We need a tracked bomb disposal robot with two arms, one to handle the package and one to aim the tools. The buyers are regional police bomb squads, about 60 robots a year. They do their own repairs in a plain workshop, so nothing should need special kit to fix. Aim for the middle of the market: it has to be dependable, but they can't pay military prices.

It has to go through a 700 mm door opening, drive at 6 km/h and climb ordinary stairs, up to 35 degrees with 175 mm steps. Packed for the van it can be 1.1 m long and 650 mm high. Keep it to 92 kg with both tools on, because people will have to lift it. The claw should lift 29 kg, with the arm straight out if need be. It must pick things off the floor, reach 600 mm ahead of the robot and 1.6 m up, and take hold of things 180 mm across. The other arm carries two of the recoilless disruptors the squads already own: 490 mm long, 1.5 kg each, held on a 25 mm barrel. They have to be aimed up, down and to both sides without moving the robot.

The operator works by radio, with a cable as fallback, and needs to see both ways along the route, the claw, and where each tool points. If a drive fails, the picture must stay. No single fault may fire a tool. The squads charge everything at 24 V, so stick to that. It works in the rain. One person should be able to get at the battery and electronics on the spot. How it's made and who supplies what is up to you.

**Design reasoning**

**Stairs set the wheelbase**

A 35° stair with 175 mm steps has its nosings 175 / sin 35° = 305 mm apart. To rest on two nosings at all times, the robot needs more than 610 mm of ground contact. I put three axles a side 317.5 mm apart, which gives 635 mm.

Wheels alone would drop between the steps, so each side gets a track. A toothed track on a rigid sprocket needs idlers and a tensioner. Pneumatic tyres inside a belt do the same work: the belt has a cord carcass that doesn't stretch, so inflating the tyres tensions it. They are stock 250 mm tyres on split rims, and a squad can replace them. The rim halves need their own bolts, or unscrewing a wheel can burst them apart. Sixteen aluminium straps per track carry tabs that run 3 mm from the sidewalls and keep the belt on. Acetal skids between the wheels limit how far a step edge can push the belt up.

The axles stand 141 mm high, so the first step's edge meets the track 34 mm above axle height. There the cleat tips have receded only 4 mm. The cleats are 10 mm high, so they still catch the edge.

I expect about 105 kg. On the stair that is 105 × 9.81 × sin 35° = 591 N, or 37 N m a side at a 126 mm radius. Each 500 W gearmotor gives 30 N m continuously and 90 at peak, so a flight of stairs is fine but an endless ramp isn't. Each motor has a spring-applied brake. Roller chains inside the hull join all three axles of a side. At 90 N m on a 38 mm pitch radius the chain pulls 2.4 kN, against about 8.9 kN breaking load for 06B-1. Slotted acetal shoes take up wear in the axle chains.

**29 kg at a metre and a half**

The shoulders sit at the rear, 360 mm behind the middle axle, so that long arms pack over the hull. A rigid arm long enough for the reach, 1,000 mm to the wrist, would stick out 640 mm ahead of the middle axle and, with its wrist gearbox, make the robot longer than the 1.1 m allowed. An elbow between two 500 mm links would have to hold 29 kg at 0.92 m, or 261 N m, from a gearbox halfway along the arm. A telescope needs only a small screw drive at its root. A 32 mm tube slides 400 mm out of a 50 mm square beam.

With the tube right out, the pads are 1,517 mm from the shoulder. The payload makes 29 × 9.81 × 1.517 = 432 N m there, and the arm itself brings it to about 505 by estimate. A worm gearbox for that would be far larger than the wrist's. Two self-locking linear actuators of 2,500 N, pushing on a horn above the beam's root, give 2 × 2,500 × 0.107 = 535 N m. Their lever falls to 46 mm at 100°, but by then the arm stands nearly upright and the load's moment is small.

At full stroke the tube bears in a PTFE-lined nose bush and on an acetal guide 133 mm behind it. The payload hangs 971 mm ahead of the bush, so it puts 276 N m on the tube. With a 4 mm wall the section modulus is 2,200 mm³, which makes 126 MPa, against a yield of about 275 for 6061-T6; the weight of claw and gear head comes on top. The tube is ground and hard anodised as a running surface. The 12 × 3 screw, driven by 2.1 N m at 30 % efficiency, pushes 1,300 N. Friction in the two bearings takes about 790 N of that, by estimate.

The wrist holds the payload at 417 mm: 119 N m, about 123 with the claw. A 13 N m gearmotor on a 30:1 worm at 0.39 efficiency gives 152 N m. The tool arm needs less, but it uses the same gear head, so the shop makes 120 of one head instead of 60 each of two.

In the claw, a 4.2 N m motor turns a screw whose nut swings both fingers. It gives 75 N m between them, or 175 N at each pad on a 215 mm lever. The roll drive's 15 N m holds 29 kg up to 50 mm off the roll axis.

**The tool arm**

Two link plates on the tilt shaft carry a second worm box with an upright shaft. On it turns a cradle with the disruptors in clamps bored to 25 mm. Tilt is 250° and rotation 315°. Slip rings for firing and video lines would be costly and one more fault to consider, so the loom rises through a fixed tube in the shaft and winds into a coil of two and a half turns.

Each tool outlet stays shorted and cut off until a key switch, an enable relay and the outlet's own relay all close. The enable relay needs both a hardware timer and a separate guard processor. The stop button cuts the outlets too.

**Hull, wires and bench order**

At 60 a year I avoid casting tools. Most housings and plates are milled or laser-cut from 6061-T6, bent sheet is 5052-H32, and the axles and gearbox shafts are turned from 42CrMo4. The worms are case-hardened and run on bought bronze wheels. The track tread is moulded rubber.

The hull is a bent floor screwed under 8 mm side plates. Arms, mast and controls stand on a hinged deck. Two latches free the deck, gas springs carry its weight, and it opens 35° to bare the battery in the hull and the boards on its own underside. A lithium pack would be lighter, but I took sealed lead-acid, 24 V and 13 Ah, for its price and simple charging. The mass limit overrules that choice.

Drives, arms and electronics have separate fuses, so a drive fault leaves radio and cameras running. Six cameras look forward, back, at the claw, from the mast and along each tool. Leads loop round the shoulders, run along the beams and cross each telescope in an energy chain. Claw and turret unplug at their gear heads.

Assembly starts with the hull, then floor electronics, axles, motors and chains, then battery and anti-flip bar. The deck is built complete on the bench, hinged on, and swung up to meet the free gas springs. The wheels follow, already lying in their tracks, and the skids go on last.

**Against the brief**

- Door, 700 mm: met, 610 mm over the guide tabs.
- Packed size: met, about 946 mm long and 560 mm high with the mast folded.
- Mass, 92 kg: missed. I estimate about 105 kg with both tools. Battery, wheels and the two drive motors alone make 26 kg; a lithium iron phosphate pack that suits the squads' 24 V chargers must save about 5, and lighter plates and housings, to be worked out, 8 more plus whatever the other changes add.
- Speed: met, 145 rpm on a 126 mm radius is 6.9 km/h.
- Stairs: torque is enough; grip and balance are to be tested. The anti-flip bar must be lowered by hand first. A switch and a tilt sensor must block climbing until then.
- Lifting 29 kg straight out: the shoulder holds it with only 6 % in hand. It needs slower 3,500 N actuators: 2 × 3,500 × 0.107 = 749 N m. Tipping is to be tested: the robot's own centre of mass must stay within 85 mm ahead of the middle axle. That is bare balance, 53 mm at 92 kg; the tool arm must swing back as a counterweight. Pinched between the pads alone, 29 kg needs a friction of 0.81, so heavy things should be hooked or carried on a finger. The grip drive must press twice as hard, so that 0.41 will do; whether wet pads reach that is to be tested.
- Reach: met, about 700 mm ahead of the tracks and 1.87 m up. At full stroke the wrist stands 317 mm high and the claw is longer than that, so it reaches the floor.
- Opening: the gap is met, 200 mm at the inner end of the pads and 260 at the outer. The pads then slope about 30° outward, so the hold on wide, smooth things is to be tested. Below a friction of tan 30° = 0.58 these slip out, so links must keep the pads parallel and still open past 180 mm.
- Tools: met for size, with 25 mm clamps for two 490 mm tools, and for aiming range. The shoulder lifts their line to 98° above level, tilt swings them down from there, and rotation gives at least 135° to each side. Shots are to be tested.
- Radio and cable: a radio and a socket for the cable are fitted; range is to be tested.
- Picture after a drive fault and firing safety: designed in, to be tested fault by fault.
- Rain: gaskets, seals and glands on hull, deck box and gear heads, to be tested. The telescopes' motors and their plugs still hang uncovered under the beams and need sealed covers.
- 24 V: met as drawn, with a 24 V battery and a socket to charge it in place; the lithium pack must keep both.
- Access by one person: met by the layout, with about 20 N to lift the deck's edge by estimate. A locking prop must back up the gas springs, and these must be matched to the deck's new weight, or it may spring open. The anti-flip bar must be down before the deck opens. The shoulders' board is slower to reach, in a box on the deck held by eight screws.
- Views: a camera for each one asked for; sight lines past the arms are to be tested.
- Plain-workshop repairs: partly met. Most things are screwed, but the track straps are riveted and the glands are filled with resin, so a damaged arm loom is replaced whole. Straps need screws and lock nuts, and the squads need spare looms with their glands already filled.
- Price: not costed. Bought parts and shop hours at 60 a year must be added up and set against what the squads can pay.
- Dependability: not shown; drives, telescopes and looms need an endurance run.

Two more compromises. The worms lock with little margin, a 5.7° lead angle against a friction of 0.13, so creep under vibration needs a test. Wrist and tilt motors need spring-applied brakes too, and longer covers to house them. And only one shoulder moves at a time, to spare the supply.

The robot drawn below still lacks these changes, and without them we won't release it.

design.py (build123d, millimetres) builds the pieces and their assembly, and ends with product, the parts list, where each made piece names the folder of its shop programs. Its other words: bodies: what moves as one, the first standing still; joins: how the copies of a body hold; joints: a tree, each at 0 in the pose drawn; stops: copies that meet at the end of a range; loops: pins that close a linkage; couples: gears, screws, belts and cables; rolls: how it runs on the floor; order: each copy with the way it comes from, and how far; show: about six seconds of the product at work; along: threaded on before the wire is fixed; slings: cloth or cord fast to two bodies; yearly: how many are made in a year; spec: the ratings, loads, sizes and flows of such a product; drives: what moves each axis; tools: tool points with their payload; harnesses: wires and cables with their ends, holds and runs, cut to length. Part 1 of 6:

FILE: design.py
"""Two-arm bomb disposal robot on six wheels and two tracks. x forward, y to its left, z up."""

import math
from collections import defaultdict
from contextlib import contextmanager

from build123d import *


# ---------------------------------------------------------------- standards and fits
PITCH = {2: 0.4, 2.5: 0.45, 3: 0.5, 4: 0.7, 5: 0.8, 6: 1, 8: 1.25, 12: 1.5, 16: 1.5, 20: 1.5}  # from 12: gland threads, EN 60423
CLEAR = {2: 2.4, 2.5: 2.9, 3: 3.4, 4: 4.5, 5: 5.5, 6: 6.6, 8: 9}  # ISO 273, medium
LEAD_IN = 0.5  # chamfer on bores and shaft ends
SLIP, RUN, RAW, TIGHT = 0.06, 0.1, 0.3, 0.04  # off a spigot, off a running pin, off a plug in raw tube, on a pressed shaft
RING_FIT = 0.02  # off the bore for an outer ring that has a shoulder on one side at most, N7
BEARINGS = {"6004": (20, 27, 42, 12), "6204": (20, 28.6, 47, 14), "6904": (20, 25.5, 37, 9), "6803": (17, 19.9, 26, 5), "6801": (12, 14.9, 21, 5),
            "7002": (15, 20.4, 32, 9), "708": (8, 12.5, 22, 7)}  # bore, inner ring, outside, width
E_CLIPS = {6: (12, 0.7), 9: (18.5, 1.1)}  # DIN 6799, by groove: outside, thickness
WIDE_WASHER = (5.3, 15, 1.2)  # ISO 7093 M5
KEY_W, KEY_SEAT, KEY_WAY = 6, 3.5, 2.8  # DIN 6885 for shafts of 17 to 22
SOCKETS = {"Micro-Fit 2x3": (10.2, 7.2), "JST PH 6": (14, 4.7), "JST PH 4": (10, 4.7), "JST PH 2": (6, 4.7), "JST XH 2": (7.5, 6), "JST XH 6": (17.5, 6),
           "DF11 2x3": (8.3, 5.3), "JST GH 3": (5.2, 4.3), "JST GH 4": (6.5, 4.3), "XT60": (15.8, 8.4), "SB50": (36, 16.4)}


def grid(us, vs):
    return [(u, v) for u in us for v in vs]


def both(size, middle=0):
    return (middle - size, middle + size)


def polar(radius, angle):
    return (radius * math.cos(math.radians(angle)), radius * math.sin(math.radians(angle)))


def ring(diameter, count, start=45):
    return [polar(diameter / 2, start + 360 * k / count) for k in range(count)]


def about(centres, spots):
    return [(a + u, b + v) for a, b in centres for u, v in spots]


# ---------------------------------------------------------------- wheels and tracks
TYRE_D, TYRE_W, TREAD_W, TREAD_BLOCKS, SIDEWALL_RIBS = 250, 89, 40, 30, 40
RIM_D, RIM_WELL, RIM_W, RIM_T = 124, 104, 60, 2
TRACK_Y, TRACK_W, BELT_T = 253.5, 80, 6
CARCASS_T, CEMENT = 2, 0.05  # the moulded tread is cemented on a corded belt
CLEATS, CLEAT_H, CLEAT_ROOT, CLEAT_TIP = 32, 10, 32, 20
TAB_GAP = 3  # from each tab to the sidewall of a 4.10/3.50-4 tyre
TAB_T, TAB_W, TAB_L, TAB_Y, RIVET_Y = 4, 18, 52, TYRE_W / 2 + TAB_GAP, 29
RIVET_WASHER = (4.3, 12, 1)  # ISO 7093
RIVET_GRIP = TAB_T + BELT_T + RIVET_WASHER[2]
AXLE_PITCH = 317.5
AXLE_Z = TYRE_D / 2 + BELT_T + CLEAT_H
AXLES = {"rear": -AXLE_PITCH, "middle": 0, "front": AXLE_PITCH}
AXLE_D, COLLAR_D = 20, 25
AXLE_Y, COLLAR_Y, AXLE_BEARING_Y, AXLE_BEARINGS = (140, 270), (230, 239), (177, 218), ("6204", "6004")
CARRIER_SPIGOT, CARRIER_FLANGE, CARRIER_FLANGE_T, CARRIER_D, CARRIER_END = 55, 82, 8, 50, 238
CARRIER_BOLTS = ring(70, 4)
HUB_D, HUB_FLANGE, WHEEL_BOLTS = 36, 88, ring(72, 4)
HUB_WINDOWS, HUB_WINDOW_D = ring(61, 4, 0), 20  # behind the rim's disc
WHEEL_TURN = {"rear": 6, "middle": 2, "front": 0}  # in sprocket teeth
END_WASHER_D, END_WASHER_T = 30, 4
CHAIN_PITCH, ROLLER_D, CHAIN_INSIDE, CHAIN_W, CHAIN_H = 9.525, 6.35, 5.72, 13.5, 8.2  # ISO 606 06B-1; its connecting link stands 3.3 further inboard
SPROCKET_TEETH, SPROCKET_W, SPROCKET_FACE, SPROCKET_Y = 25, 36, 5.3, (149, 167)
SPROCKET_HUB, SPROCKET_KEY, SPROCKET_MIDDLE, SPROCKET_HOLES = 34, 32, sum(SPROCKET_Y) / 2, ring(50, 8, 22.5)
SPROCKET_R = CHAIN_PITCH / 2 / math.sin(math.pi / SPROCKET_TEETH)
AXLE_LINKS, MOTOR_LINKS = 92, 52
DRIVE_X = -AXLE_PITCH + (MOTOR_LINKS - SPROCKET_TEETH) / 2 * CHAIN_PITCH
SHOE_X, SHOE_L, SHOE_W, SHOE_R, SHOE_LIFT, SHOE_TRAVEL = 65, 50, 36, 30, 17.5, 11.5  # a shoe lifts each axle chain's lower strand
SHOE_TOP, SHOE_BOLTS = AXLE_Z - SPROCKET_R - CHAIN_H / 2 + SHOE_LIFT, grid(both(12.5), [AXLE_Z - 39])
DRIVE_Y, DRIVE_PLATE, DRIVE_PLATE_T = 130, (132, 114), 6
DRIVE_BOLTS, POST_D = grid(both(30), both(28)), 12
DRIVE_POSTS = grid([-53], both(11)) + grid([53], both(50))  # two between the chain's strands, two well outside them
DRIVE_PLUG, BRAKE_PLUG, DRIVE_END = (8, -42), (-12, -42), 225
SKID_Z, SKID_BASE, SKID_TOP, SKID_W = (52, 110), 96, 36, 60
SKID_FOOT, SKID_FOOT_Z, SKID_FOOT_T, SKID_RIB, SKID_SEAT_T, SKID_GRIP = 36, (140, 184), 8, 10, 10, 20
SKID_BOLTS, SKID_SCREWS = grid(both(11.5), (150, 174)), grid(both(11.5), both(15, TRACK_Y - 4))

# ---------------------------------------------------------------- hull
HULL_X, HULL_Y, CLEARANCE, RIM_Z = 385, 185, 80, 224
FLOOR_T, FLOOR_BEND, SIDE_T, END_T = 3, 5, 8, 10
FLOOR_Z, INNER_Y = CLEARANCE + FLOOR_T, HULL_Y - SIDE_T
KNEE, LIP_Z, END_Z = 44, 158, 136
LIP_GAP = 0.7  # between a side and each of the floor's upturned ends, filled by the sealant
FLOOR_SCREWS = grid(range(-300, 301, 100), both(HULL_Y - SIDE_T / 2))
END_SCREW_Z = (146, 178, 212)
SIDE_SPARES = grid((-204, -190), [206])  # threads for accessories, each shut by its screw
FRONT_POCKETS, FRONT_WEB, POCKET_R = grid([(30, 140), (-140, -30)], [(160, 212)]), 4, 10
BUMPER_Y, BUMPER_T, BUMPER_BULGE = 150, 18, 14
BUMPER_Z = (END_Z + LIP_Z) / 2
BUMPER_BOLTS, TOW_EYES, REAR_EYES = grid(both(105), [BUMPER_Z]), grid(both(135), [BUMPER_Z]), grid(both(75), (BUMPER_Z, 188))
LATCH_Y, LATCH_PIN, LATCH_SCREWS = 163, (9, 204), [(-8, 167), (-8, 191)]
KEEPER_LIP, KEEPER_SCREWS, LATCH_DRAW, LATCH_SWING = (3, 7), grid([-16], both(5.5)), 4, 45
FRONT_CAMERA_Z, CAMERA_SCREWS, CAMERA_BOX, CAMERA_NOSE = 188, grid(both(17), both(17)), (42, 32), 30
REAR_SOCKETS = {"tether": ((-44, 185), 20), "charge": ((44, 185), 12)}  # place and thread; no two kinds of socket take the same plug
BREATHER_AT = (-115, 172)  # it lets the battery's gas out
HINGE, HINGE_R, HINGE_FOOT, HINGE_BOLTS = (-398, 220), 10, 187, grid(both(20), [196])
STAY_FOOT, STAY_HEAD, STAY_Y = (-255, 95), (110, 208), 34  # between the motors; the springs' lever is 162 shut and 189 open
STAY_LUG_SCREWS, STAY_FOOT_SCREWS, STAY_NECK = grid(both(14), [0]), grid(both(24), [10]), 26
BATTERY_X, BATTERY = 250, (156, 200, 100)
BATTERY_PLUG = (0, 24)
CHOCK_H, CHOCK_W, CHOCK_SCREWS, STRAP_SCREW_Y = 16, 24, grid(both(60), [12]), 118
CHOCK_WINDOWS = [(-51, -9), (9, 51)]
STRAP_W, STRAP_T = 40, 2
TRACTION_AT, TRACTION, TRACTION_SCREWS = (-60, 0), (110, 76, 30), grid(both(48), both(30))
CONTACTOR_AT, CONTACTOR_SCREWS, FUSE_AT, FUSE_SCREWS = (125, -70), grid([0], both(26)), (110, 80), grid(both(35), [0])

# ---------------------------------------------------------------- deck
GASKET_T, GASKET_GAP, DECK_T = 3, 2, 6  # closed-cell EPDM foam, squeezed by a third
DECK_SWING, DECK_CHAMFER = 35, 0.5
STAY_RISE = round(polar(STAY_HEAD[0] - HINGE[0], DECK_SWING)[1])
DECK_POCKETS = ([(xs, both(102)) for xs in ((-168, -32), (22, 62), (285, 368))] + grid([(140, 265)], [(54, 102), (-102, -54)])
                + grid([(-150, 60), (120, 355)], [(148, 172), (-172, -148)]))  # half through, from below, clear of rails, shoulders and screws
DECK_LAND, DECK_GROOVE = 3, 8  # the deck lands on the hull's rim all round, outside its gasket's groove
UNDER_DECK = RIM_Z
DECK_Z = UNDER_DECK + DECK_T
ARM_Y = 125
RAIL, RAIL_X, RAIL_CAP_T = 40, (-295, 382), 3
SLOT_MOUTH, SLOT_LIP, SLOT_W, SLOT_DEPTH = 8.2, 4.3, 20, 12.3  # slot 8 of the 40 series
RAIL_TOP = DECK_Z + RAIL
RAIL_SCREW_X = range(-280, 351, 70)
RAIL_TIE = (22, 12)  # it keeps the outer actuator's lead clear of the beam's skirt
REST_X, REST_D, REST_H = 340, 30, 15
BOX_X, BOX_Y, BOX_H, BOX_T, BOX_FOOT, BOX_FOOT_T = (80, 265), 104, 50, 3, 16, 4
BOX_SCREWS = grid((BOX_X[0] - 10, BOX_X[1] + 10), (-94, 0, 94))
BOX_SOCKETS, LEADED_SOCKET = grid((-70, -35, 35, 70), [24]), (-10, 12)
BOX_LAND = 10  # the wall is so thick behind the angles, to keep their threads blind
PORT_Z, PORT_COVER, PORT_SCREWS = 27, (42, 34), grid(both(16), both(12))
PORT_D = 20
ANGLE_LEGS, ANGLE_H, ANGLE_T, ANGLE_HOLES = (40, 26), 22, 3, (28, 18)
STOP_AT, SWITCH_AT, KEY_AT, SPEAKER_AT = (235, 0), (235, 48), (235, 82), (235, -58)
SPEAKER_SCREWS, BOX_HOLE = grid([0], both(21)), (205, 25)
DRIVER_BOARD, CONTROL_BOARD, BOARD_T, BOARD_INSET, STANDOFF = (76, 100), (160, 100), 1.6, 4.5, 6
SHOULDER_BOARD_AT, ARM_BOARD_X, ARM_BOARD_Y, CONTROL_BOARD_AT = (150, 0), -262, 96, (-100, 0)
CHANNEL_X, CHANNEL_Y, DRIVER_INLET = -30, (-30, -10, 10, 30), (3, 0)  # sockets of a driver board
CONTROL_SOCKETS = {"J1": (-72, -24), "J2": (-40, 41), "J3": (-40, -41), "J4": (-10, -41), "J5": (74, -12), "J6": (-72, 0), "J7": (-73, 26), "J8": (-62, 26),
                   "J9": (-54, -16), "J10": (-62, -38), "J11": (45, -43)}
RADIO_AT, RADIO, RADIO_SCREWS = (-262, 0), (100, 70, 26), grid(both(42), both(28))
RESISTORS_AT, RESISTOR, RESISTOR_SCREWS = grid([-5], (68, 97)), (34, 13, 13), [(-11, -10), (11, 10)]  # the deck is their heat sink
FLOOR_TIES, DECK_TIES = [(-280, 0), (-140, 48), (-30, 48), (52, 124), (140, 134), (325, 134)], grid((10, 150), [8])
MAST_HOLE, DECK_GLANDS = (-352, 0), grid([-345], both(58))


def board_holes(size):
    return grid(both(size[0] / 2 - BOARD_INSET), both(size[1] / 2 - BOARD_INSET))


# ---------------------------------------------------------------- shoulders; an arm's origin is its pivot
SHOULDER, ARM_DROOP, ARM_L = (-360, 355), 2, 700
STROKES = {"claw": 400, "turret": 410}
BEAM, BEAM_WALL, BEAM_X = 50, 5, (-20, 515)
CHEEK_T, PLATE_T, PLATE_R = 8, 10, 28
CHEEK_Y = BEAM / 2 + CHEEK_T
BUSH_FLANGE, PIVOT_PLAY = (35, 1.5), 0.5  # ISO 3547
PLATE_Y = CHEEK_Y + BUSH_FLANGE[1] + PIVOT_PLAY / 2
BASE_X, BASE_Z = (-25, 60), (DECK_Z - SHOULDER[1], DECK_Z - SHOULDER[1] + 32)
BASE_BOLTS = grid((0, 50), both(24))
BASE_WINDOW, BASE_WINDOW_Y, BASE_GASKET_W = (-8, 26), 13, 5
PRONG_X, PRONG_BOLTS = 160, grid([150], both(27))  # the base's prongs flank the rail and hand it the shoulder's moment
PLATE_BOLTS = grid((-14, 14, 36, 130), [BASE_Z[0] + 18])
TRUNNION_D, TRUNNION_SEAT, TRUNNION_SCREWS, BUSH_D = 25, 4, ring(16, 3, 90), 28
HORN, HORN_SCREW, FOOT = (90, 73), (72, 56), (-30, 285)
FOOT_BOLTS, FOOT_T = grid(both(26), [0]), 10
FOOT_SPIGOT = 18  # it takes the actuators' pull along the rail
PIN_D, ACTUATOR_Y, EYE_W = 12, 52, 20
ACTUATOR_CASE, ACTUATOR_W, ACTUATOR_H = (14, 108), 36, 74
ACTUATOR_BARREL, BARREL_D, ACTUATOR_END, ROD_D, ROD_START = (130, 232), 30, 258, 20, 70
ACTUATOR_LEAD, ACTUATOR_SEAM, ACTUATOR_SCREWS = (40, 0), (22, 23), grid((22, 46), both(9))
ROOT_X, ROOT_Z, ROOT_SPIGOT = (-32, BEAM_X[0]), (-68, 38), -6
ROOT_BOLTS, BEAM_SCREWS, CHEEK_SCREWS = grid([-26], (28, -24, -56)), grid([-13], both(14)), grid([38], (-14, 0, 14))
SADDLE_X, SADDLE_T, SADDLE_BOLTS = (90, 128), 14, grid((99, 119), [-32])
SADDLE_SCREWS, SADDLE_SCREW_Z = grid([109], both(14)), -36.5
GEAR_COVER_T, GEAR_COVER_SCREWS = 18, [(0, 30), (-20.5, -17), (20.5, -17)]
FEED_TEETH, FEED_FACE, FEED_GEAR_L, FEED_PIN, FEED_BORE = 42, (1, 7), 14, 10.5, 8  # module 1
FEED_MOTOR, FEED_MOTOR_X, FEED_MOTOR_SCREWS = (32, 100), -27, ring(26, 4)
SCREW_D, SCREW_END, NUT_L, NUT_SCREW_X = 12, 450, 30, 15  # Tr12x3
TUBE_D, TUBE_WALL, TUBE_L = 32, 4, 652
GUIDE, NOSE_L, NOSE_T = BEAM - 2 * BEAM_WALL - RAW, 30, 6
NOSE_BUSH, WIPER_W, GUIDE_LAND = (36, 30), 4, 26  # the tube bears in the snout's bush and on its guide's rear land, 133 apart at the claw's full stroke
SNOUT_D, SNOUT_L = 44, 50
PLUG_D = TUBE_D - 2 * TUBE_WALL - RAW
NOSE_SCREWS = grid((495, 507), both(16))
SKIRT_X, SKIRT_Z, SKIRT_T, SKIRT_SCREWS = (175, 455), (-42, 22), 2, grid((190, 315, 440), [12])
ROOT_CLIP_X, BEAM_CLIP_X, CLIP_REACH, CLIP_RISE = 42, (240, 320, 400), 10, 5.5
CHAIN_LINK, CHAIN_SECTION, CHAIN_BEND, CHAIN_BEND_X, CHAIN_FIXED_X, CHAIN_MOVING_X = 20, (24, 13), 32, 180, 420, 473
CHAIN_BRACKET, CHAIN_RISE = 34, 4  # the moving end's bracket, to its pivot; how steeply the upper run climbs from there to the bend
CHAIN_FIXED_SCREWS, CHAIN_MOVING_SCREWS = (grid((x - 10, x - 22), [0]) for x in (CHAIN_FIXED_X, CHAIN_MOVING_X))

# ---------------------------------------------------------------- gear heads; the origin is the output shaft
MODULE, WHEEL_TEETH, WHEEL_W, WORM_D, WORM_L = 2.5, 30, 20, 25, 36  # a worm set of size 50, 30 : 1
WORM_Z = (MODULE * WHEEL_TEETH + WORM_D) / 2
BACKLASH = 0.1  # in modules
HEAD_Y, HEAD_R, HEAD_BACK, SEAL_Y, SEAL_BOSS_D = 20, 45, -46, 24, 52
HEAD_TOP = WORM_Z + HEAD_Y
CLAMP_BACK, CLAMP_Z, CLAMP_BOLTS = -105, 21.5, grid((-92, -62), [0])
CLAMP_SEAM, CLAMP_SEAM_DEPTH = both(1.75, -77), 0.5
WHEEL_ROOM, WHEEL_SIDE, WORM_SPAN, WORM_TAIL, SHIM_T = 84, 11, 24, -51, 0.5
HEAD_SWING, TURRET_SWING = [0, 250], [-135, 180]
STOP_R, STOP_PIN, STOP_GROOVE, STOP_DEPTH = 27, (8, 20), 9, 5  # a pin in the wheel runs in a groove of the housing, whose ends are the joint's stops and datum
LID_T, LID_SCREWS = 3, grid(both(38), both(28))
WORM_CAP_SCREWS = grid(both(15), both(15))
ADAPTER_D, ADAPTER_X, ADAPTER_SCREW_X, WORM_MOTOR_SCREWS = 34, (-55, -37), (-41.5, -50.5), ring(25, 4)
HEAD_MOTOR, PAN_MOTOR, ENCODER, TANG = (32, 122), (32, 92), (22, 14), 5
COVER_WALL, COVER_BACK, END_BACK, END_SPIGOT, END_GLAND_X = 3, -173, -205, 9, -194
END_SCREWS, BUFFER_X = grid([COVER_BACK + END_SPIGOT / 2], both(7)), -155
SHELF_X, SHELF_T, SHELF_SCREWS, SHELF_CLIP_X = (-257, -176), 3, grid([-198], both(8)) + [(-183, 0)], -219
EAR_Y, EAR_W, JOINT_SOCKET = -27, 24, (-190, 18.5)
SHAFT_D, SHAFT_SEAT, SHAFT_BORE, SQUARE, SHAFT_THREAD, SHAFT_SEAL = 20, 22, 8.2, 15, 12, (28, 4)

# ---------------------------------------------------------------- claw; x runs from the wrist axis to the finger tips
CLAW_FOLD, CLAW_Y = 13 * 360 / WHEEL_TEETH, 50
CLAW_R, CLAW_SIDE, CLAW_L, CLAW_WALL, CLAW_ROOT = 36, 25, 176, 4, -1
CLAW_ROOM = (16, 135)
CLAW_LID_SCREWS = [(-30, 0), (4, -29), (4, 29), (157, -30), (157, 30)]
CLAW_COVER, CLAW_COVER_SCREWS = ((-24, 62), both(23)), grid((-17, 55), [0])
ROLL_Z, ROLL_TEETH, PINION_TEETH, ROLL_FACE = -9.5, 36, 18, (126, 134)  # module 1
ROLL_HEX, HEX_CORNER, JOURNAL_D, JOURNAL_X, JOURNAL_BUSH_D = 21, 0.5, 10, (134.5, 155), 12
SPINDLE_D, NEEDLE_D, NEEDLE_W, NEEDLE_X, ROLL_WASHER_T = 25, 32, 12, (135.5, 159.5), 1  # drawn cups HK 2512
CIRCLIP, SUPPORT_RING = (20, 19, 1.2), (28, 2)  # DIN 471: shaft, groove, thickness; DIN 988: outside, thickness
SUPPORT_RING_X = ROLL_FACE[0] - SUPPORT_RING[1]
COUPLING_X, COUPLING_D, COUPLING_SLOT, THRUST_D, THRUST_W = 114.5, 14, 6.3, 21, 4
GRIP_TAIL_D, GRIP_COLLAR, SPINDLE_BUSH_FLANGE = 12, (20, 4), (20, 1)
ROLL_MOTOR_Z = ROLL_Z + (ROLL_TEETH + PINION_TEETH) / 2
CLAW_MOTOR, CLAW_MOTOR_SCREWS = (25, 90), grid(both(8.5), [0])
BULKHEAD_X, BULKHEAD_SCREWS = (107, 114), grid([110.5], both(13))
SPINDLE_BACK, SPINDLE_BORE, FLANGE_X, FLANGE_D, PALM_SCREWS = 121, 14, (177.4, 182), 56, grid(both(6.5), both(21))
GRIP_COLLAR_X = FLANGE_X[1] - THRUST_W - RUN - GRIP_COLLAR[1]
THRUST_FLOOR = GRIP_COLLAR_X - SPINDLE_BUSH_FLANGE[1]
FINGER_X, FINGER_Z, PALM_Y, PALM_Z, PALM_END, PALM_WEB = 202, 32, 12, 41, 227, 190
PALM_CAP_Z, PALM_CAP_T, PALM_CAP_SCREWS = 25, 4, grid([0], both(20.5))
NUT_PIN_Z, NUT_X, NUT_Z, GRIP_SWING = 10, (-9, 14), 16, 31
GRIP_BLOCK, GRIP_BLOCK_T = 12, 4.3  # a die block on the nut's pin slides in each finger plate's fork
GRIP_SHUT = -2  # the nut's pins lie so far behind the finger pivots when the claw is shut
FINGER_T, FINGER_Y, FINGER_PIN = 4, 12.3, 8
FINGER_GRIP = 2 * (FINGER_Y + FINGER_T) + 0.4
FORK_W, FORK_END, FORK_R = GRIP_BLOCK + RUN, 20, 3.5
FINGER = [(-19, 10), (-13, 4), (11, 4), (16, 22, 20), (32, 42, 30), (100, 42, 90),
          (158, 2, 10), (178, 2), (178, 31), (156, 38, 40), (48, 92, 8), (8, 66, 60), (-19, 35, 25)]
FINGER_WINDOWS = [[(44, 48, 2), (72, 48, 1), (49, 66, 2)], [(22, 40, 1), (39, 47, 2), (42, 64, 2), (32, 60, 2)]]
FINGER_SLOTS = [((66, 68), (154, 23)), ((11, 47), (30, 70))]
FINGER_ROWS = [((72, 73), (146, 35.5), 5), ((106, 40), (142, 21.5), 3)]
FINGER_POST, TIP_SCREWS, TIP_END, PAD_X, PAD_T = (48, 78), grid([170], (9, 24)), 245, (186, 244), 2
CLAW_CAMERA_SCREWS, CLAW_CAMERA_PLUG = grid((108, 124), [14]), (76, 0)

# ---------------------------------------------------------------- turret; the cradle's origin is on the turntable
PAN_AT, LINK_Y, LINK_T = (-115, 114), 26, 8
LINK_CLIP, LINK_CLIP_TURN = (-42, 57), 150
PAN_FOOT_X, PAN_FOOT_T, PAN_FOOT_SCREW_X = (HEAD_BACK, 24), 20, (-34, -18, 16)
CAN_D, CAN_BACK, CAN_CAP_X, CAN_CAP_SCREW_X = 40, -160, (-180, -150), -155
LEAD_TUBE, LEAD_TUBE_Z, LEAD_FOOT_T = (7, 0.6), (-27.5, 53), 3  # it stands still in the turret's shaft, and the loom with it
COIL_R, COIL_Z, COIL_TURNS, COIL_TIE_Y = 26, (33, 15), 2.5, 30  # the loom's coil on the cradle
TABLE_D, TABLE_Z, TABLE_SCREWS = 84, (25, 33), ring(56, 4)
CRADLE_X, CRADLE_Y, CRADLE_T, CRADLE_WINDOWS = (-160, 135), 62, 6, grid([59], (-38, 0, 38)) + grid((-146, 40), [0])
TOOL_Y, TOOL_Z, TOOL_D = 40, 50, 25
TOOL = [(-288,), (15, -272), (28, -215), (30, -196), (28, -160), (TOOL_D, -20), (28, 10), (TOOL_D, 150), (28, 202)]
TOOL_NUT, TOOL_FLUTES, TOOL_RECESS = 17, 10, (16, 4)
BRACKET_X, BRACKET_T, BRACKET_Y = (-140, 40), 18, 65
BRACKET_FEET, BRACKET_BOLTS = grid([0], both(36)), grid([0], (-59.5, 0, 59.5))
SIGHT_BOX_X, SIGHT_BOX_H, SIGHT_Y, SIGHT_Z = (70, 135), 30, 23, 19
SIGHT_BOX_SCREWS, HOOD_SEAT, HOOD_WALL, NOTCH = grid((75.5, 129.5), both(56.5)), 14, 4, 14
SIGHT_EYES = [((0, 0), 16), ((15, 7), 6), ((15, -7), 6), ((-15, 0), 9)]  # camera, two lasers, lamp
SIGHT_SCREWS = grid((-22, -8), [0])
JUNCTION_X, JUNCTION_Y, JUNCTION_H, JUNCTION_SCREWS = (-128, -44), 52, 30, grid((-122.5, -49.5), both(46.5))
JUNCTION_SOCKET = (-86, 20)

# ---------------------------------------------------------------- mast; its origin is the folding pivot
MAST = (-370, 325)
MAST_FOLD, MAST_DROP = 75, 90
MAST_D, MAST_WALL, MAST_Z = 32, 3, (14, 238)
POLE_D, POLE_WALL, POLE_Z = 25.4, 3, (110, 396)  # the folded claw passes over the camera
KNUCKLE_X, KNUCKLE_Y, KNUCKLE_Z, FOLD_KNOB, KNUCKLE_SCREWS = (-20, 32), 22, (-14, 60), (24, 24), grid([0], (35, 50))
MAST_BASE_X, MAST_BASE_T, MAST_CHEEK_T = (-14, 48), 14, 8
MAST_BASE_Z = DECK_Z - MAST[1]
MAST_BASE_BOLTS, MAST_CHEEK_BOLTS = grid((4, 32), both(15)), grid((-6, 41), [MAST_BASE_Z + 7])
MAST_STOP_Z, MAST_CLAMP_Z, MAST_CLAMP_BOLT = 176, (216, 260), -24
LOWER_BRACKET_Z, UPPER_BRACKET_Z, MAST_BRACKET_T, MAST_BRACKET_BOLT = 70, 182, 10, 23
WHIP_X, WHIP_D, WHIP_L, STUB_X, STUB_D, STUB_L = 62, 25, 220, -52, 35, 56
REAR_CAMERA_AT, REAR_CAMERA_FEET = (-76, -35), grid(both(12), [-20])  # the camera passes beside the strut's end as the deck opens
YOKE_Z, YOKE_X, YOKE_Y, YOKE_H, YOKE_FLOOR = POLE_Z[1] + 6, 20, 55, 45, 13
YOKE_SCREWS, YOKE_WIRE_HOLES = grid(both(14), both(50)), [(13, 39), (0, -43)]
YOKE_SPARES = grid(both(7.5), [9])  # threads for accessories, each shut by its screw
YOKE_ARM_Y, TILT_Z, YOKE_COVER_SCREWS = (30, 53), 135, [(0, 54), (-16, 126), (16, 126)]
SUN_TEETH, SUN_FACE, PLANET_TEETH, PLANET_FACE, PLANET_SCREW_Z = 28, (1, 6), 20, (5.5, 10.5), 2.8  # module 1
SERVO_Y = (SUN_TEETH + PLANET_TEETH) / 2
SERVO, SERVO_H, SERVO_SHAFT, SERVO_SCREWS = ((-10, 10), (-21, 9)), 20, 11, grid(both(7), (-18, 6))
CASE, CASE_LID_T, VISOR = (60, 29, 27), 2, 12
CASE_SCREWS, ZOOM_SCREWS = grid(both(56), both(25)), grid((-20, 35), [2])

# ---------------------------------------------------------------- anti-flip bar, folded up
BAR_PIVOT, STRUT_PIVOT, BAR_UP, BAR_SWING = (-402, 72), (-402, 185), 74, 87
BAR_L, BAR_STRUT, BAR_Y, BAR_T = 205, (191, 30), 14, 5  # the strut's swivel sits in an ear above the rollers' axle
BAR_BOLTS, BAR_FOOT_T = grid([0], (168, 206)), 7
BAR_HOLES = [(45 + 19 * k, 3 * k - 26) for k in range(8)]
ROLLER, ROLLER_W, ROLLER_Y, CROSS_AXLE_D = 50, 22, 78, 16
STRUT_D, STRUT_PIN, SWIVEL_D, SWIVEL_Y = 10, 5, 20, 21
BAR_SETTINGS, KNOB_TURNS, KNOB_PIN = (0, 60, 74, BAR_SWING), 17, 22  # the knob's plain pin passes through the strut into the swivel's far side


def strut_line(angle):
    """From the strut's pivot to the swivel, with the bar so many degrees above level."""
    x, z, _ = Vector(-BAR_STRUT[0], BAR_STRUT[1]).rotate(Axis.Z, -angle)
    return Vector(BAR_PIVOT[0] + x - STRUT_PIVOT[0], 0, BAR_PIVOT[1] + z - STRUT_PIVOT[1])


STRUT_SHUT, STRUT_OPEN = strut_line(BAR_UP).length, strut_line(BAR_UP - BAR_SWING).length


def arm_place(side):
    return Pos(SHOULDER[0], side * ARM_Y, SHOULDER[1]) * Rot(0, ARM_DROOP, 0)


ACTUATOR_LINE = (arm_place(0) * Pos(HORN[0], 0, HORN[1])).position - Vector(FOOT[0], 0, FOOT[1])

# ================================================================ features
TOP, BOTTOM, FRONT, BACK, LEFT, RIGHT = (0, 0, 1), (0, 0, -1), (1, 0, 0), (-1, 0, 0), (0, 1, 0), (0, -1, 0)
CUT = Mode.SUBTRACT


def at(face, level, spot=(0, 0)):
    """A place on the face that looks that way, z pointing out; spot: the other two coordinates."""
    origin = list(spot)
    origin.insert([abs(c) for c in face].index(1), level)
    return Location(Plane(tuple(origin), x_dir=LEFT if face[0] else FRONT, z_dir=face))


def on(face, level, spots=((0, 0),)):
    return [at(face, level, spot) for spot in spots]


def outline(corners):
    """A sketch through corners (u, v) or (u, v, radius)."""
    points, turns = [Vector(*c[:2]) for c in corners], []
    for k, (point, corner) in enumerate(zip(points, corners)):
        a, b = (points[k - 1] - point).normalized(), (points[(k + 1) % len(points)] - point).normalized()
        radius, half = corner[2] if len(corner) > 2 else 0, math.radians(a.get_angle(b)) / 2
        leg = radius / math.tan(half)
        crown = point + (a + b).normalized() * (radius / math.sin(half) - radius) if radius else None
        turns.append((point + a * leg, crown, point + b * leg))
    edges = []
    for k, (start, crown, end) in enumerate(turns):
        if (start - turns[k - 1][2]).length > 1e-6:
            edges.append(Edge.make_line(turns[k - 1][2], start))
        if crown is not None:
            edges.append(Edge.make_three_point_arc(start, crown, end))
    return Face(Wire(edges))


def oblong(us, vs, radius=0):
    return [(us[0], vs[0], radius), (us[1], vs[0], radius), (us[1], vs[1], radius), (us[0], vs[1], radius)]


def symmetric(half):
    """Corners, followed by their mirror image in u."""
    return half + [(-c[0], *c[1:]) for c in reversed(half) if c[0]]


def slot(a, b, width):
    a, b = Vector(*a), Vector(*b)
    along = (b - a).normalized() * (width / 2)
    across = Vector(-along.Y, along.X)
    return [(p.X, p.Y, width / 2) for p in (a - along - across, b + along - across, b + along + across, a - along + across)]


def prism(axis, span, corners, mode=Mode.ADD):
    """Extrudes an outline along "x", "y" or "z" over span."""
    low, high = sorted(span)
    plane, way = {"x": (Plane.YZ.offset(low), FRONT), "y": (Plane.XZ.offset(-low), LEFT), "z": (Plane.XY.offset(low), TOP)}[axis]
    extrude(plane * outline(corners), high - low, dir=way, mode=mode)


def block(xs, ys, zs, mode=Mode.ADD):
    prism("z", zs, oblong(xs, ys), mode)


def spun(places, corners, mode=Mode.ADD):
    """Revolves an outline (radius, height) about each place's z."""
    with BuildPart() as tool:
        revolve(Plane.XZ * outline(corners), Axis.Z)
    with Locations(*places):
        add(tool.part, mode=mode)


def boss(places, d, height):
    spun(places, oblong((0, d / 2), (0, height)))


def turned(start, *steps, bore=0, lead=LEAD_IN, place=Location()):
    """A body of steps (diameter, end) along z, with a bore or steps of bores, and a lead-in on each outer corner."""
    def stairs(rows):
        return [(d / 2, z) for (d, end), begin in zip(rows, [start] + [r[1] for r in rows]) for z in (begin, end)]
    points = [Vector(*p) for p in stairs(steps) + stairs(bore if isinstance(bore, list) else [(bore, steps[-1][1])])[::-1]]
    corners = []
    for k, point in enumerate(points):
        a, b = points[k - 1] - point, points[(k + 1) % len(points)] - point
        size = min(lead, math.floor(3 * min(a.length, b.length)) / 10)
        broken = point.X > 0 and size > 0 and b.cross(a).Z > 0
        corners += [point + a.normalized() * size, point + b.normalized() * size] if broken else [point]
    spun([place], [(p.X, p.Y) for p in corners])


def drill(places, d, depth):
    spun(places, oblong((0, d / 2), (-depth, 0)), CUT)


def seat(places, d, depth):
    """A bore that fits something, with its lead-in."""
    spun(places, [(0, 0), (d / 2 + LEAD_IN, 0), (d / 2, -LEAD_IN), (d / 2, -depth), (0, -depth)], CUT)


def tap(places, m, depth):
    """A blind thread, with its core hole two pitches deeper."""
    core, floor = (m - PITCH[m]) / 2, -depth - 2 * PITCH[m]
    spun(places, [(0, 0), (m / 2, 0), (m / 2, -depth), (core, -depth), (core, floor), (0, floor - core * math.tan(math.radians(20)))], CUT)


def sink(places, m, depth, below=0):
    """A clearance hole, countersunk for ISO 10642."""
    head, hole = 1.12 * m + below, CLEAR[m] / 2
    spun(places, [(0, 0), (head, 0), (hole, hole - head), (hole, -depth), (0, -depth)], CUT)


def recess(place, width, height, depth):
    with Locations(place):
        Box(width, height, depth, align=(Align.CENTER, Align.CENTER, Align.MAX), mode=CUT)


def socket(place, kind):
    width, height = SOCKETS[kind]
    if kind in ("SB50", "XT60"):  # a wall stands between the two poles
        for x in both(width / 4 + 0.5):
            recess(place * Pos(x, 0), width / 2 - 1, height, 8)
    else:
        recess(place, width, height, 6 if kind.startswith("Micro-Fit") else 5)


def hexagon(flats, radius=0):
    return [(u, v, radius) for u, v in ring(flats / math.cos(math.pi / 6), 6, 0)]


def key_seat(d, middle, length, side=1):
    prism("x", (side * (d / 2 - KEY_SEAT), side * d), oblong(both(KEY_W / 2), both(length / 2, middle), KEY_W / 2), CUT)


def key_way(d, span):
    block((0, d / 2 + KEY_WAY), both(KEY_W / 2), span, CUT)


def flats(across, span, count=2):
    with Locations((0, 0, min(span))), PolarLocations(across / 2, count, 90):
        Box(10, 30, abs(span[1] - span[0]), align=(Align.MIN, Align.CENTER, Align.MIN), mode=CUT)


def teeth(module, count, span, helix=0):
    """An involute wheel of 20 degrees, with a tooth on +x in the middle of its width."""
    pitch_r, pressure = module * count / 2, math.radians(20)
    base, root, tip = pitch_r * math.cos(pressure), pitch_r - 1.25 * module, pitch_r + module
    low = max(base, root)

    def half(radius):
        roll = math.acos(min(base / radius, 1))
        return math.degrees((math.pi / 2 - BACKLASH) / count + math.tan(pressure) - pressure - math.tan(roll) + roll)
    width = span[1] - span[0]
    twist = math.degrees(width * math.tan(math.radians(helix)) / pitch_r)
    edges = []
    for k in range(count):
        middle = 360 * k / count - twist / 2
        for side in (-1, 1):
            edges.append(Edge.make_three_point_arc(*[polar(r, middle + side * half(r)) for r in (low, (low + tip) / 2, tip)]))
            if low > root:
                edges.append(Edge.make_line(polar(root, middle + side * half(low)), polar(low, middle + side * half(low))))
        edges.append(Edge.make_line(polar(tip, middle - half(tip)), polar(tip, middle + half(tip))))
        edges.append(Edge.make_line(polar(root, middle + half(low)), polar(root, middle + 360 / count - half(low))))
    section = Pos(0, 0, span[0]) * Face(Wire(edges))
    if helix:
        add(Solid.extrude_linear_with_rotation(section, (0, 0, span[0]), (0, 0, width), twist))
    else:
        extrude(section, width, dir=TOP)


def folded(line, t, radius):
    """The section of a bent sheet: line is one face, and the metal lies to its left."""
    points, near, far = [Vector(*p) for p in line], [], []
    for k, point in enumerate(points):
        a = (point - points[k - 1] if k else points[1] - point).normalized()
        b = (points[k + 1] - point).normalized() if k + 1 < len(points) else a
        other, turn = point + Vector(-a.Y - b.Y, a.X + b.X) * (t / (1 + a.dot(b))), a.cross(b).Z
        radii = (0, 0) if abs(turn) < 1e-9 else (radius + t, radius) if turn > 0 else (radius, radius + t)
        near.append((point.X, point.Y, radii[0]))
        far.append((other.X, other.Y, radii[1]))
    return near + far[::-1]


def round_loop(length, radius, share):
    """The place so far round two wheels that stand length apart on x: z points outward, y across."""
    run = share % 0.5 * 2 * (length + math.pi * radius)
    turn = math.degrees(max(run - length, 0) / radius)
    return Rot(0, 180 * (share % 1 >= 0.5), 0) * Pos(min(run, length) - length / 2, 0, 0) * Rot(0, turn, 0) * Pos(0, 0, radius)


def track_places(count, first):
    return [round_loop(2 * AXLE_PITCH, TYRE_D / 2, k / count + first / CLEATS) for k in range(count)]


CLEAT_PLACES = track_places(CLEATS, 0.5)
TAB_PLACES = track_places(CLEATS // 2, 1)
RIVET_PLACES = [place * Pos(0, y, BELT_T) for place in TAB_PLACES for y in both(RIVET_Y)]


# ================================================================ hull and running gear
FLOOR_LINE = symmetric([(HULL_X, LIP_Z), (HULL_X, FLOOR_Z + KNEE), (HULL_X - KNEE, FLOOR_Z)])
STRAP_LINE = symmetric([(-BATTERY[1] / 2 - CHOCK_W, CHOCK_H), (-BATTERY[1] / 2 - 2, CHOCK_H), (-BATTERY[1] / 2 - 2, BATTERY[2])])
TAB_LINE = symmetric([(-TAB_Y, -TAB_L), (-TAB_Y, BELT_T)])
CHOCK_SPOTS = [(BATTERY_X + x, side * (BATTERY[1] / 2 + y)) for x, y in CHOCK_SCREWS for side in (-1, 1)]
UNIT_SPOTS = about([TRACTION_AT], TRACTION_SCREWS) + about([CONTACTOR_AT], CONTACTOR_SCREWS) + about([FUSE_AT], FUSE_SCREWS)
STAY_FOOT_SPOTS = [(STAY_FOOT[0] + x, side * (STAY_Y + 8 + y)) for x, y in STAY_FOOT_SCREWS for side in (-1, 1)]
SHOE_SPOTS = about(grid(both(SHOE_X), [0]), SHOE_BOLTS)
AXLE_SPOTS = grid(AXLES.values(), [AXLE_Z])
POST_SPOTS = about([(DRIVE_X, AXLE_Z)], DRIVE_POSTS)
END_SPOTS = grid(both(HULL_X - END_T / 2), END_SCREW_Z)
LATCH_SPOTS = [(side * (LATCH_Y + y), z) for side in (-1, 1) for y, z in LATCH_SCREWS]
HINGE_SPOTS = about(grid(both(ARM_Y), [0]), HINGE_BOLTS)


def make_hull_floor():
    with BuildPart() as part:
        prism("y", both(HULL_Y + 3), folded(FLOOR_LINE, FLOOR_T, FLOOR_BEND))
        drill(on(BOTTOM, CLEARANCE, FLOOR_SCREWS + UNIT_SPOTS + CHOCK_SPOTS), CLEAR[4], FLOOR_T)
        drill(on(BOTTOM, CLEARANCE, STAY_FOOT_SPOTS), CLEAR[5], FLOOR_T)
        drill(on(FRONT, HULL_X + FLOOR_T, BUMPER_BOLTS) + on(BACK, -HULL_X - FLOOR_T, [spot for spot in REAR_EYES if spot[1] < LIP_Z]), CLEAR[8], FLOOR_T)
    return part.part


def make_hull_side():
    end = HULL_X - LIP_GAP
    with BuildPart() as part:
        prism("y", (0, SIDE_T), symmetric([(HULL_X, RIM_Z), (HULL_X, LIP_Z + 6), (end, LIP_Z + 2), (end, FLOOR_Z + KNEE, 8), (end - KNEE, FLOOR_Z, 8)]))
        drill(on(LEFT, SIDE_T, AXLE_SPOTS), CARRIER_SPIGOT + 0.2, SIDE_T)
        drill(on(LEFT, SIDE_T, about(AXLE_SPOTS, CARRIER_BOLTS)), 6, SIDE_T)
        drill(on(LEFT, SIDE_T, about(grid(both(AXLE_PITCH / 2), [0]), SKID_BOLTS)), 5, SIDE_T)
        drill(on(LEFT, SIDE_T, POST_SPOTS), CLEAR[6], SIDE_T)
        drill(on(LEFT, SIDE_T, SHOE_SPOTS), 8, SIDE_T)
        drill(on(LEFT, SIDE_T, END_SPOTS), CLEAR[5], SIDE_T)
        drill(on(LEFT, SIDE_T, SIDE_SPARES), 5, SIDE_T)
        tap(on(BOTTOM, FLOOR_Z, [(x, SIDE_T / 2) for x, y in FLOOR_SCREWS if y > 0]), 4, 10)
    return part.part


def end_plate(xs):
    block(xs, both(INNER_Y), (END_Z, RIM_Z))
    spots = grid([sum(xs) / 2], END_SCREW_Z)
    tap(on(LEFT, INNER_Y, spots) + on(RIGHT, -INNER_Y, spots), 5, 14)


def make_front_plate():
    with BuildPart() as part:
        end_plate((-END_T, 0))
        drill(on(FRONT, 0, BUMPER_BOLTS), 8, END_T)
        drill(on(FRONT, 0, LATCH_SPOTS), 4, END_T)
        drill(on(FRONT, 0, [(0, FRONT_CAMERA_Z)]), CAMERA_NOSE + 0.4, END_T)
        drill(on(FRONT, 0, about([(0, FRONT_CAMERA_Z)], CAMERA_SCREWS)), CLEAR[3], END_T)
        for ys, zs in FRONT_POCKETS:
            prism("x", (-END_T, -FRONT_WEB), oblong(ys, zs, POCKET_R), CUT)
    return part.part


def make_rear_plate():
    with BuildPart() as part:
        end_plate((0, END_T))
        drill(on(BACK, 0, REAR_EYES), 8, END_T)
        drill(on(BACK, 0, HINGE_SPOTS + BAR_BOLTS), 6, END_T)
        for spot, m in REAR_SOCKETS.values():
            drill(on(BACK, 0, [spot]), m, END_T)
        drill(on(BACK, 0, [BREATHER_AT]), 12, END_T)
    return part.part


def make_bumper():
    with BuildPart() as part:
        prism("z", (END_Z, LIP_Z), [(v, u, r) for u, v, r in symmetric([(0, BUMPER_T + BUMPER_BULGE + 4, 70), (50, BUMPER_T, 30), (BUMPER_Y, BUMPER_T, 4), (BUMPER_Y, 0, 0)])])
        prism("z", (END_Z, LIP_Z), slot((14, -22), (14, 22), 14), CUT)
        drill(on(FRONT, BUMPER_T, BUMPER_BOLTS), CLEAR[8], BUMPER_T)
        drill(on(FRONT, BUMPER_T, BUMPER_BOLTS), 14, 8)
        drill(on(FRONT, BUMPER_T, TOW_EYES), 8, BUMPER_T)
    return part.part


def make_hinge_lug():
    x, z = HINGE
    with BuildPart() as part:
        prism("y", both(PLATE_Y - 0.5), [(-HULL_X, HINGE_FOOT), (-HULL_X, z - 14), (x + HINGE_R - 2, z + HINGE_R, HINGE_R - 1),
                                       (x - HINGE_R, z + HINGE_R, HINGE_R), (x - HINGE_R, HINGE_FOOT, 2)])
        seat(on(LEFT, PLATE_Y - 0.5, [HINGE]), PIN_D, 2 * PLATE_Y)
        drill(on(BACK, x - HINGE_R, HINGE_BOLTS), CLEAR[6], 25)
        drill(on(BACK, x - HINGE_R, HINGE_BOLTS), 11, 14)
    return part.part


def make_bearing_carrier():
    (large, width), small = BEARINGS["6204"][2:], BEARINGS["6004"][2]
    inner, outer = AXLE_BEARING_Y
    with BuildPart() as part:
        turned(inner, (CARRIER_SPIGOT - SLIP, HULL_Y), (CARRIER_FLANGE, HULL_Y + CARRIER_FLANGE_T), (CARRIER_D, CARRIER_END),
               bore=[(large - RING_FIT, inner + width), (small - 3, outer), (small, CARRIER_END)])
        drill(on(TOP, HULL_Y + CARRIER_FLANGE_T, CARRIER_BOLTS), CLEAR[6], CARRIER_FLANGE_T)
    return part.part


def make_axle():
    start, end = AXLE_Y[0] + 0.5, AXLE_Y[1] - 0.5
    with BuildPart() as part:
        turned(start, (AXLE_D, COLLAR_Y[0]), (COLLAR_D, COLLAR_Y[1]), (AXLE_D - SLIP, end))
        key_seat(AXLE_D, SPROCKET_MIDDLE, SPROCKET_KEY)
        key_seat(AXLE_D, (COLLAR_Y[1] + AXLE_Y[1]) / 2, 28)
        tap(on(BOTTOM, start) + on(TOP, end), 8, 15)
    return part.part


def spacer(d, bore, length):
    with BuildPart() as part:
        turned(0, (d, length), bore=bore)
    return part.part


def make_bearing_spacer():
    return spacer(26, AXLE_D + 0.2, AXLE_BEARING_Y[1] - AXLE_BEARING_Y[0] - BEARINGS["6204"][3])


def make_sprocket_ring():
    return spacer(28, AXLE_D + 0.2, AXLE_BEARING_Y[0] - SPROCKET_MIDDLE - SPROCKET_W / 2)


TWIN_ROWS = [y - SPROCKET_MIDDLE for y in SPROCKET_Y]


def sprocket_blank(rows):
    steps = [step for z in rows for step in zip((SPROCKET_HUB, 80), both(SPROCKET_FACE / 2, z))]
    with BuildPart() as part:
        turned(-SPROCKET_W / 2, *steps, (SPROCKET_HUB, SPROCKET_W / 2), bore=AXLE_D)
    return part.part


def sprocket(rows):
    """Teeth to ISO 606 for chain 06B-1."""
    span = both(SPROCKET_W / 2)
    with BuildPart() as gap:
        prism("z", span, [(-3.3, -2.7, 3.25), (4, -4.8), (4, 4.8), (-3.3, 2.7, 3.25)])
    with BuildPart() as part:
        add(sprocket_blank(rows))
        with PolarLocations(SPROCKET_R, SPROCKET_TEETH):
            add(gap.part, mode=CUT)
        drill(on(TOP, span[1], SPROCKET_HOLES), 13, SPROCKET_W)
        key_way(AXLE_D, span)
    return part.part


def make_sprocket():
    """Both rows are on one hub, so its key carries only its own wheel's torque."""
    return sprocket(TWIN_ROWS)


def make_motor_sprocket():
    return sprocket([0])


def make_end_washer():
    return spacer(END_WASHER_D, CLEAR[8], END_WASHER_T)


def make_wheel_hub():
    face = TRACK_Y - RIM_T
    with BuildPart() as part:
        turned(COLLAR_Y[1], (HUB_FLANGE, face), (HUB_D, AXLE_Y[1]), bore=AXLE_D)
        key_way(AXLE_D, (COLLAR_Y[1], AXLE_Y[1]))
        drill(on(TOP, face, WHEEL_BOLTS), 8, face - COLLAR_Y[1])
        drill(on(TOP, face, HUB_WINDOWS), HUB_WINDOW_D, face - COLLAR_Y[1])
    return part.part


def make_chain_shoe():
    """Slid up on its two bolts, it takes 6 mm out of a worn chain."""
    span, sole = (INNER_Y - SHOE_W, INNER_Y), FLOOR_Z + 1
    with BuildPart() as part:
        boss(on(LEFT, span[0], [(0, SHOE_TOP - SHOE_R)]), 2 * SHOE_R, SHOE_W)
        block(both(SHOE_L / 2), span, (sole, AXLE_Z), Mode.INTERSECT)
        for x, z in SHOE_BOLTS:
            prism("y", span, slot((x, z - SHOE_TRAVEL), (x, z), CLEAR[8]), CUT)
    return part.part


def make_motor_plate():
    x, y = DRIVE_PLATE[0] / 2, DRIVE_PLATE[1] / 2
    half = [(-x, 22, 10), (-42, 41, 10), (40, y, 10), (x, y, 10)]
    with BuildPart() as part:
        prism("z", (0, DRIVE_PLATE_T), half + [(u, -v, r) for u, v, r in half[::-1]])
        drill(on(TOP, DRIVE_PLATE_T), 36.5, DRIVE_PLATE_T)
        drill(on(TOP, DRIVE_PLATE_T, DRIVE_BOLTS), CLEAR[6], DRIVE_PLATE_T)
        for x, y in DRIVE_POSTS:  # the slots tension the motor's chain
            prism("z", (0, DRIVE_PLATE_T), slot((x - 3, y), (x + 3, y), CLEAR[6]), CUT)
    return part.part


def post(d, length, m, depth):
    with BuildPart() as part:
        turned(0, (d, length))
        tap(on(BOTTOM, 0) + on(TOP, length), m, depth)
    return part.part


def make_motor_post():
    return post(POST_D, INNER_Y - DRIVE_Y - DRIVE_PLATE_T, 6, 14)

def belt(t, mode=Mode.ADD):
    """A band that lies on the three tyres."""
    with BuildPart() as band:
        with BuildSketch(Plane.XZ):
            SlotCenterToCenter(2 * AXLE_PITCH, TYRE_D + 2 * t)
            SlotCenterToCenter(2 * AXLE_PITCH, TYRE_D, mode=CUT)
        extrude(amount=TRACK_W / 2, both=True)
    add(band.part, mode=mode)


def make_track_carcass():
    """It doesn't stretch, so the tyres tension the track as they are inflated in it."""
    with BuildPart() as part:
        belt(CARCASS_T)
        drill(RIVET_PLACES, 4.1, BELT_T + 1)
    return part.part


def track_blank():
    with BuildPart() as cleat:
        prism("y", both(TRACK_W / 2), symmetric([(CLEAT_ROOT / 2 + 1.5, BELT_T / 2), (CLEAT_TIP / 2, BELT_T + CLEAT_H)]))
    with BuildPart() as part:
        belt(BELT_T)
        with Locations(*CLEAT_PLACES):
            add(cleat.part)
    return part.part


def make_track():
    with BuildPart() as part:
        add(track_blank())
        belt(CARCASS_T + CEMENT, CUT)
        drill(RIVET_PLACES, 4.1, BELT_T + 1)
    return part.part


def make_guide_tab():
    """One strap across the belt, with a tab down each side of the tyres."""
    with BuildPart() as part:
        prism("x", both(TAB_W / 2), folded(TAB_LINE, TAB_T, TAB_T))
        fillet(part.edges().filter_by(Axis.Y).group_by(Axis.Z)[0], 7)
        prism("y", both(TAB_Y + TAB_T), slot((0, -16), (0, 9 - TAB_L), 6), CUT)
        drill(on(TOP, BELT_T + TAB_T, grid([0], both(RIVET_Y))), 4.1, TAB_T)
    return part.part


def make_skid():
    with BuildPart() as part:
        prism("y", both(SKID_W / 2, TRACK_Y), symmetric([(SKID_TOP / 2, SKID_Z[1], 4), (SKID_BASE / 2, SKID_Z[0] + 10, 4), (SKID_BASE / 2, SKID_Z[0], 6)]))
        drill(on(BOTTOM, SKID_Z[0], SKID_SCREWS), CLEAR[5], SKID_Z[1] - SKID_Z[0])
        drill(on(BOTTOM, SKID_Z[0], SKID_SCREWS), 16.5, SKID_Z[1] - SKID_Z[0] - SKID_GRIP)
    return part.part


def make_skid_bracket():
    foot, tip = HULL_Y + SKID_FOOT_T, TRACK_Y + 20
    with BuildPart() as part:
        prism("x", both(SKID_RIB / 2), [(HULL_Y, SKID_FOOT_Z[0]), (foot + 6, SKID_FOOT_Z[0], 8), (TRACK_Y - SKID_W / 2, SKID_Z[1]), (tip, SKID_Z[1]),
                                       (tip, SKID_Z[1] + 16, 4), (foot + 6, SKID_FOOT_Z[1], 8), (HULL_Y, SKID_FOOT_Z[1])])
        block(both(SKID_FOOT / 2), (HULL_Y, foot), SKID_FOOT_Z)
        block(both(SKID_TOP / 2), (TRACK_Y - SKID_W / 2, tip), (SKID_Z[1], SKID_Z[1] + SKID_SEAT_T))
        drill(on(LEFT, foot, SKID_BOLTS), CLEAR[5], SKID_FOOT_T)
        drill(on(BOTTOM, SKID_Z[1], SKID_SCREWS), 5, SKID_SEAT_T)
    return part.part


def make_battery_chock():
    half = BATTERY[0] / 2 + 0.5
    with BuildPart() as part:
        prism("z", (0, CHOCK_H), symmetric([(half, 0.5, 4), (half, -14), (half + 9, -14), (half + 9, CHOCK_W, 6)]))
        for xs in CHOCK_WINDOWS:
            prism("z", (0, CHOCK_H), oblong(xs, (4, CHOCK_W - 4), 5.5), CUT)
        drill(on(TOP, CHOCK_H, CHOCK_SCREWS), 4, CHOCK_H)
        drill(on(TOP, CHOCK_H, [(0, STRAP_SCREW_Y - BATTERY[1] / 2)]), 5, CHOCK_H)
    return part.part


def make_battery_strap():
    with BuildPart() as part:
        prism("x", both(STRAP_W / 2), folded(STRAP_LINE, STRAP_T, STRAP_T))
        drill(on(BOTTOM, CHOCK_H, grid([0], both(STRAP_SCREW_Y))), CLEAR[5], STRAP_T)
    return part.part


# ================================================================ anti-flip bar
def clevis_pin(d, groove, grip):
    """The head's underside is at z = 0; an E-clip closes the grip."""
    clip = E_CLIPS[groove][1] + 0.05
    with BuildPart() as part:
        turned(-grip - clip - 2.5, (d - RUN, 0), (d + 4, 3))
        spun(on(TOP, -grip), oblong((groove / 2, d), (-clip, 0)), CUT)
    return part.part


def make_bar_pin():
    return clevis_pin(8, 6, 2 * (BAR_Y + BAR_T) + 0.2)


def make_bar_bracket():
    back, side, top = BAR_PIVOT[0] - 10, BAR_Y - 0.2, BAR_BOLTS[1][1] + 9
    with BuildPart() as part:
        prism("y", both(side), [(-HULL_X, top), (back, top, 8), (back, BAR_PIVOT[1] - 10, 10),
                                (-HULL_X - 6, BAR_PIVOT[1] - 10, 10), (-HULL_X - 6, LIP_Z - 1, 6), (-HULL_X, LIP_Z + 4)])
        prism("x", (back, -HULL_X - BAR_FOOT_T), oblong(both(STRUT_D / 2 + 0.5), (BAR_BOLTS[0][1] - 8, RIM_Z), 4.5), CUT)
        seat(on(LEFT, side, [BAR_PIVOT]), 8, 2 * side)
        drill(on(LEFT, side, [STRUT_PIVOT]), STRUT_PIN, 2 * side)
        drill(on(BACK, back, BAR_BOLTS), CLEAR[6], -HULL_X - back)
    return part.part


def make_bar_plate():
    x, z = BAR_STRUT
    with BuildPart() as part:
        prism("y", (0, BAR_T), [(-12, -10, 12), (34, -39, 20), (BAR_L + 14, -12, 12), (BAR_L + 14, 12, 12), (x + 8, z + 13, 10), (x - 9, z + 11, 10),
                                (x - 36, 6, 60), (70, 0, 150), (10, 12, 30), (-12, 12, 11)])
        drill(on(LEFT, BAR_T), 8.2, BAR_T)
        drill(on(LEFT, BAR_T, [BAR_STRUT]), 10.2, BAR_T)
        drill(on(LEFT, BAR_T, [(BAR_L, 0)]), CROSS_AXLE_D + 0.2, BAR_T)
        drill(on(LEFT, BAR_T, BAR_HOLES), 6.5, BAR_T)
    return part.part


def make_roller_axle():
    end = ROLLER_Y + ROLLER_W + 0.4
    with BuildPart() as part:
        turned(-end, (10, -ROLLER_Y), (CROSS_AXLE_D, -BAR_Y), (CROSS_AXLE_D + 4, BAR_Y), (CROSS_AXLE_D, ROLLER_Y), (10, end))
        tap(on(TOP, end) + on(BOTTOM, -end), 5, 13)
    return part.part


def make_roller_spacer():
    return spacer(CROSS_AXLE_D + 6, CROSS_AXLE_D + 0.2, ROLLER_Y - BAR_Y - BAR_T - 0.2)


def make_roller():
    with BuildPart() as part:
        turned(0, (ROLLER, ROLLER_W), bore=10.2, lead=0)
        chamfer(part.edges().filter_by(GeomType.CIRCLE).group_by(SortBy.RADIUS)[-1], 3)
    return part.part


def make_strut_swivel():
    with BuildPart() as part:
        turned(-SWIVEL_Y, (10, 0.2 - BAR_Y), (SWIVEL_D, BAR_Y - 0.2), (10, SWIVEL_Y))
        drill(on(FRONT, SWIVEL_D / 2), STRUT_D + 0.2, SWIVEL_D)
        drill(on(TOP, SWIVEL_Y), STRUT_PIN, 2 * SWIVEL_Y)
        drill(on(TOP, SWIVEL_Y), 6, SWIVEL_Y - KNOB_PIN / 2 + 1)
    return part.part


def make_strut():
    end = STRUT_OPEN + SWIVEL_D / 2
    with BuildPart() as part:
        boss(on(TOP, -7), STRUT_D, end + 7)
        drill(on(LEFT, STRUT_D / 2), STRUT_PIN + 0.2, STRUT_D)
        drill(on(LEFT, STRUT_D / 2, [(0, strut_line(BAR_UP - angle).length) for angle in BAR_SETTINGS]), 5.2, STRUT_D)
        drill(on(LEFT, STRUT_D / 2, [(0, STRUT_SHUT - SWIVEL_D / 2 - 1.5)]), 3, STRUT_D)
        tap(on(TOP, end), 5, 7.2)
    return part.part


# ================================================================ deck
BASE_SPOTS = about(grid([SHOULDER[0]], both(ARM_Y)), BASE_BOLTS)
PRONG_SPOTS = about(grid([SHOULDER[0]], both(ARM_Y)), PRONG_BOLTS)
RAIL_SPOTS = grid(RAIL_SCREW_X, both(ARM_Y))
LUG_SPOTS = about(grid([STAY_HEAD[0]], both(STAY_Y + 28)), STAY_LUG_SCREWS)
MAST_SPOTS = about([(MAST[0], 0)], MAST_BASE_BOLTS)
KEEPER_SPOTS = about(grid([HULL_X], both(LATCH_Y)), KEEPER_SCREWS)
RAIL_INSIDE = ARM_Y - RAIL / 2
ANGLE_SPOTS = grid(both(RAIL_INSIDE - ANGLE_HOLES[1]), [RAIL / 2])
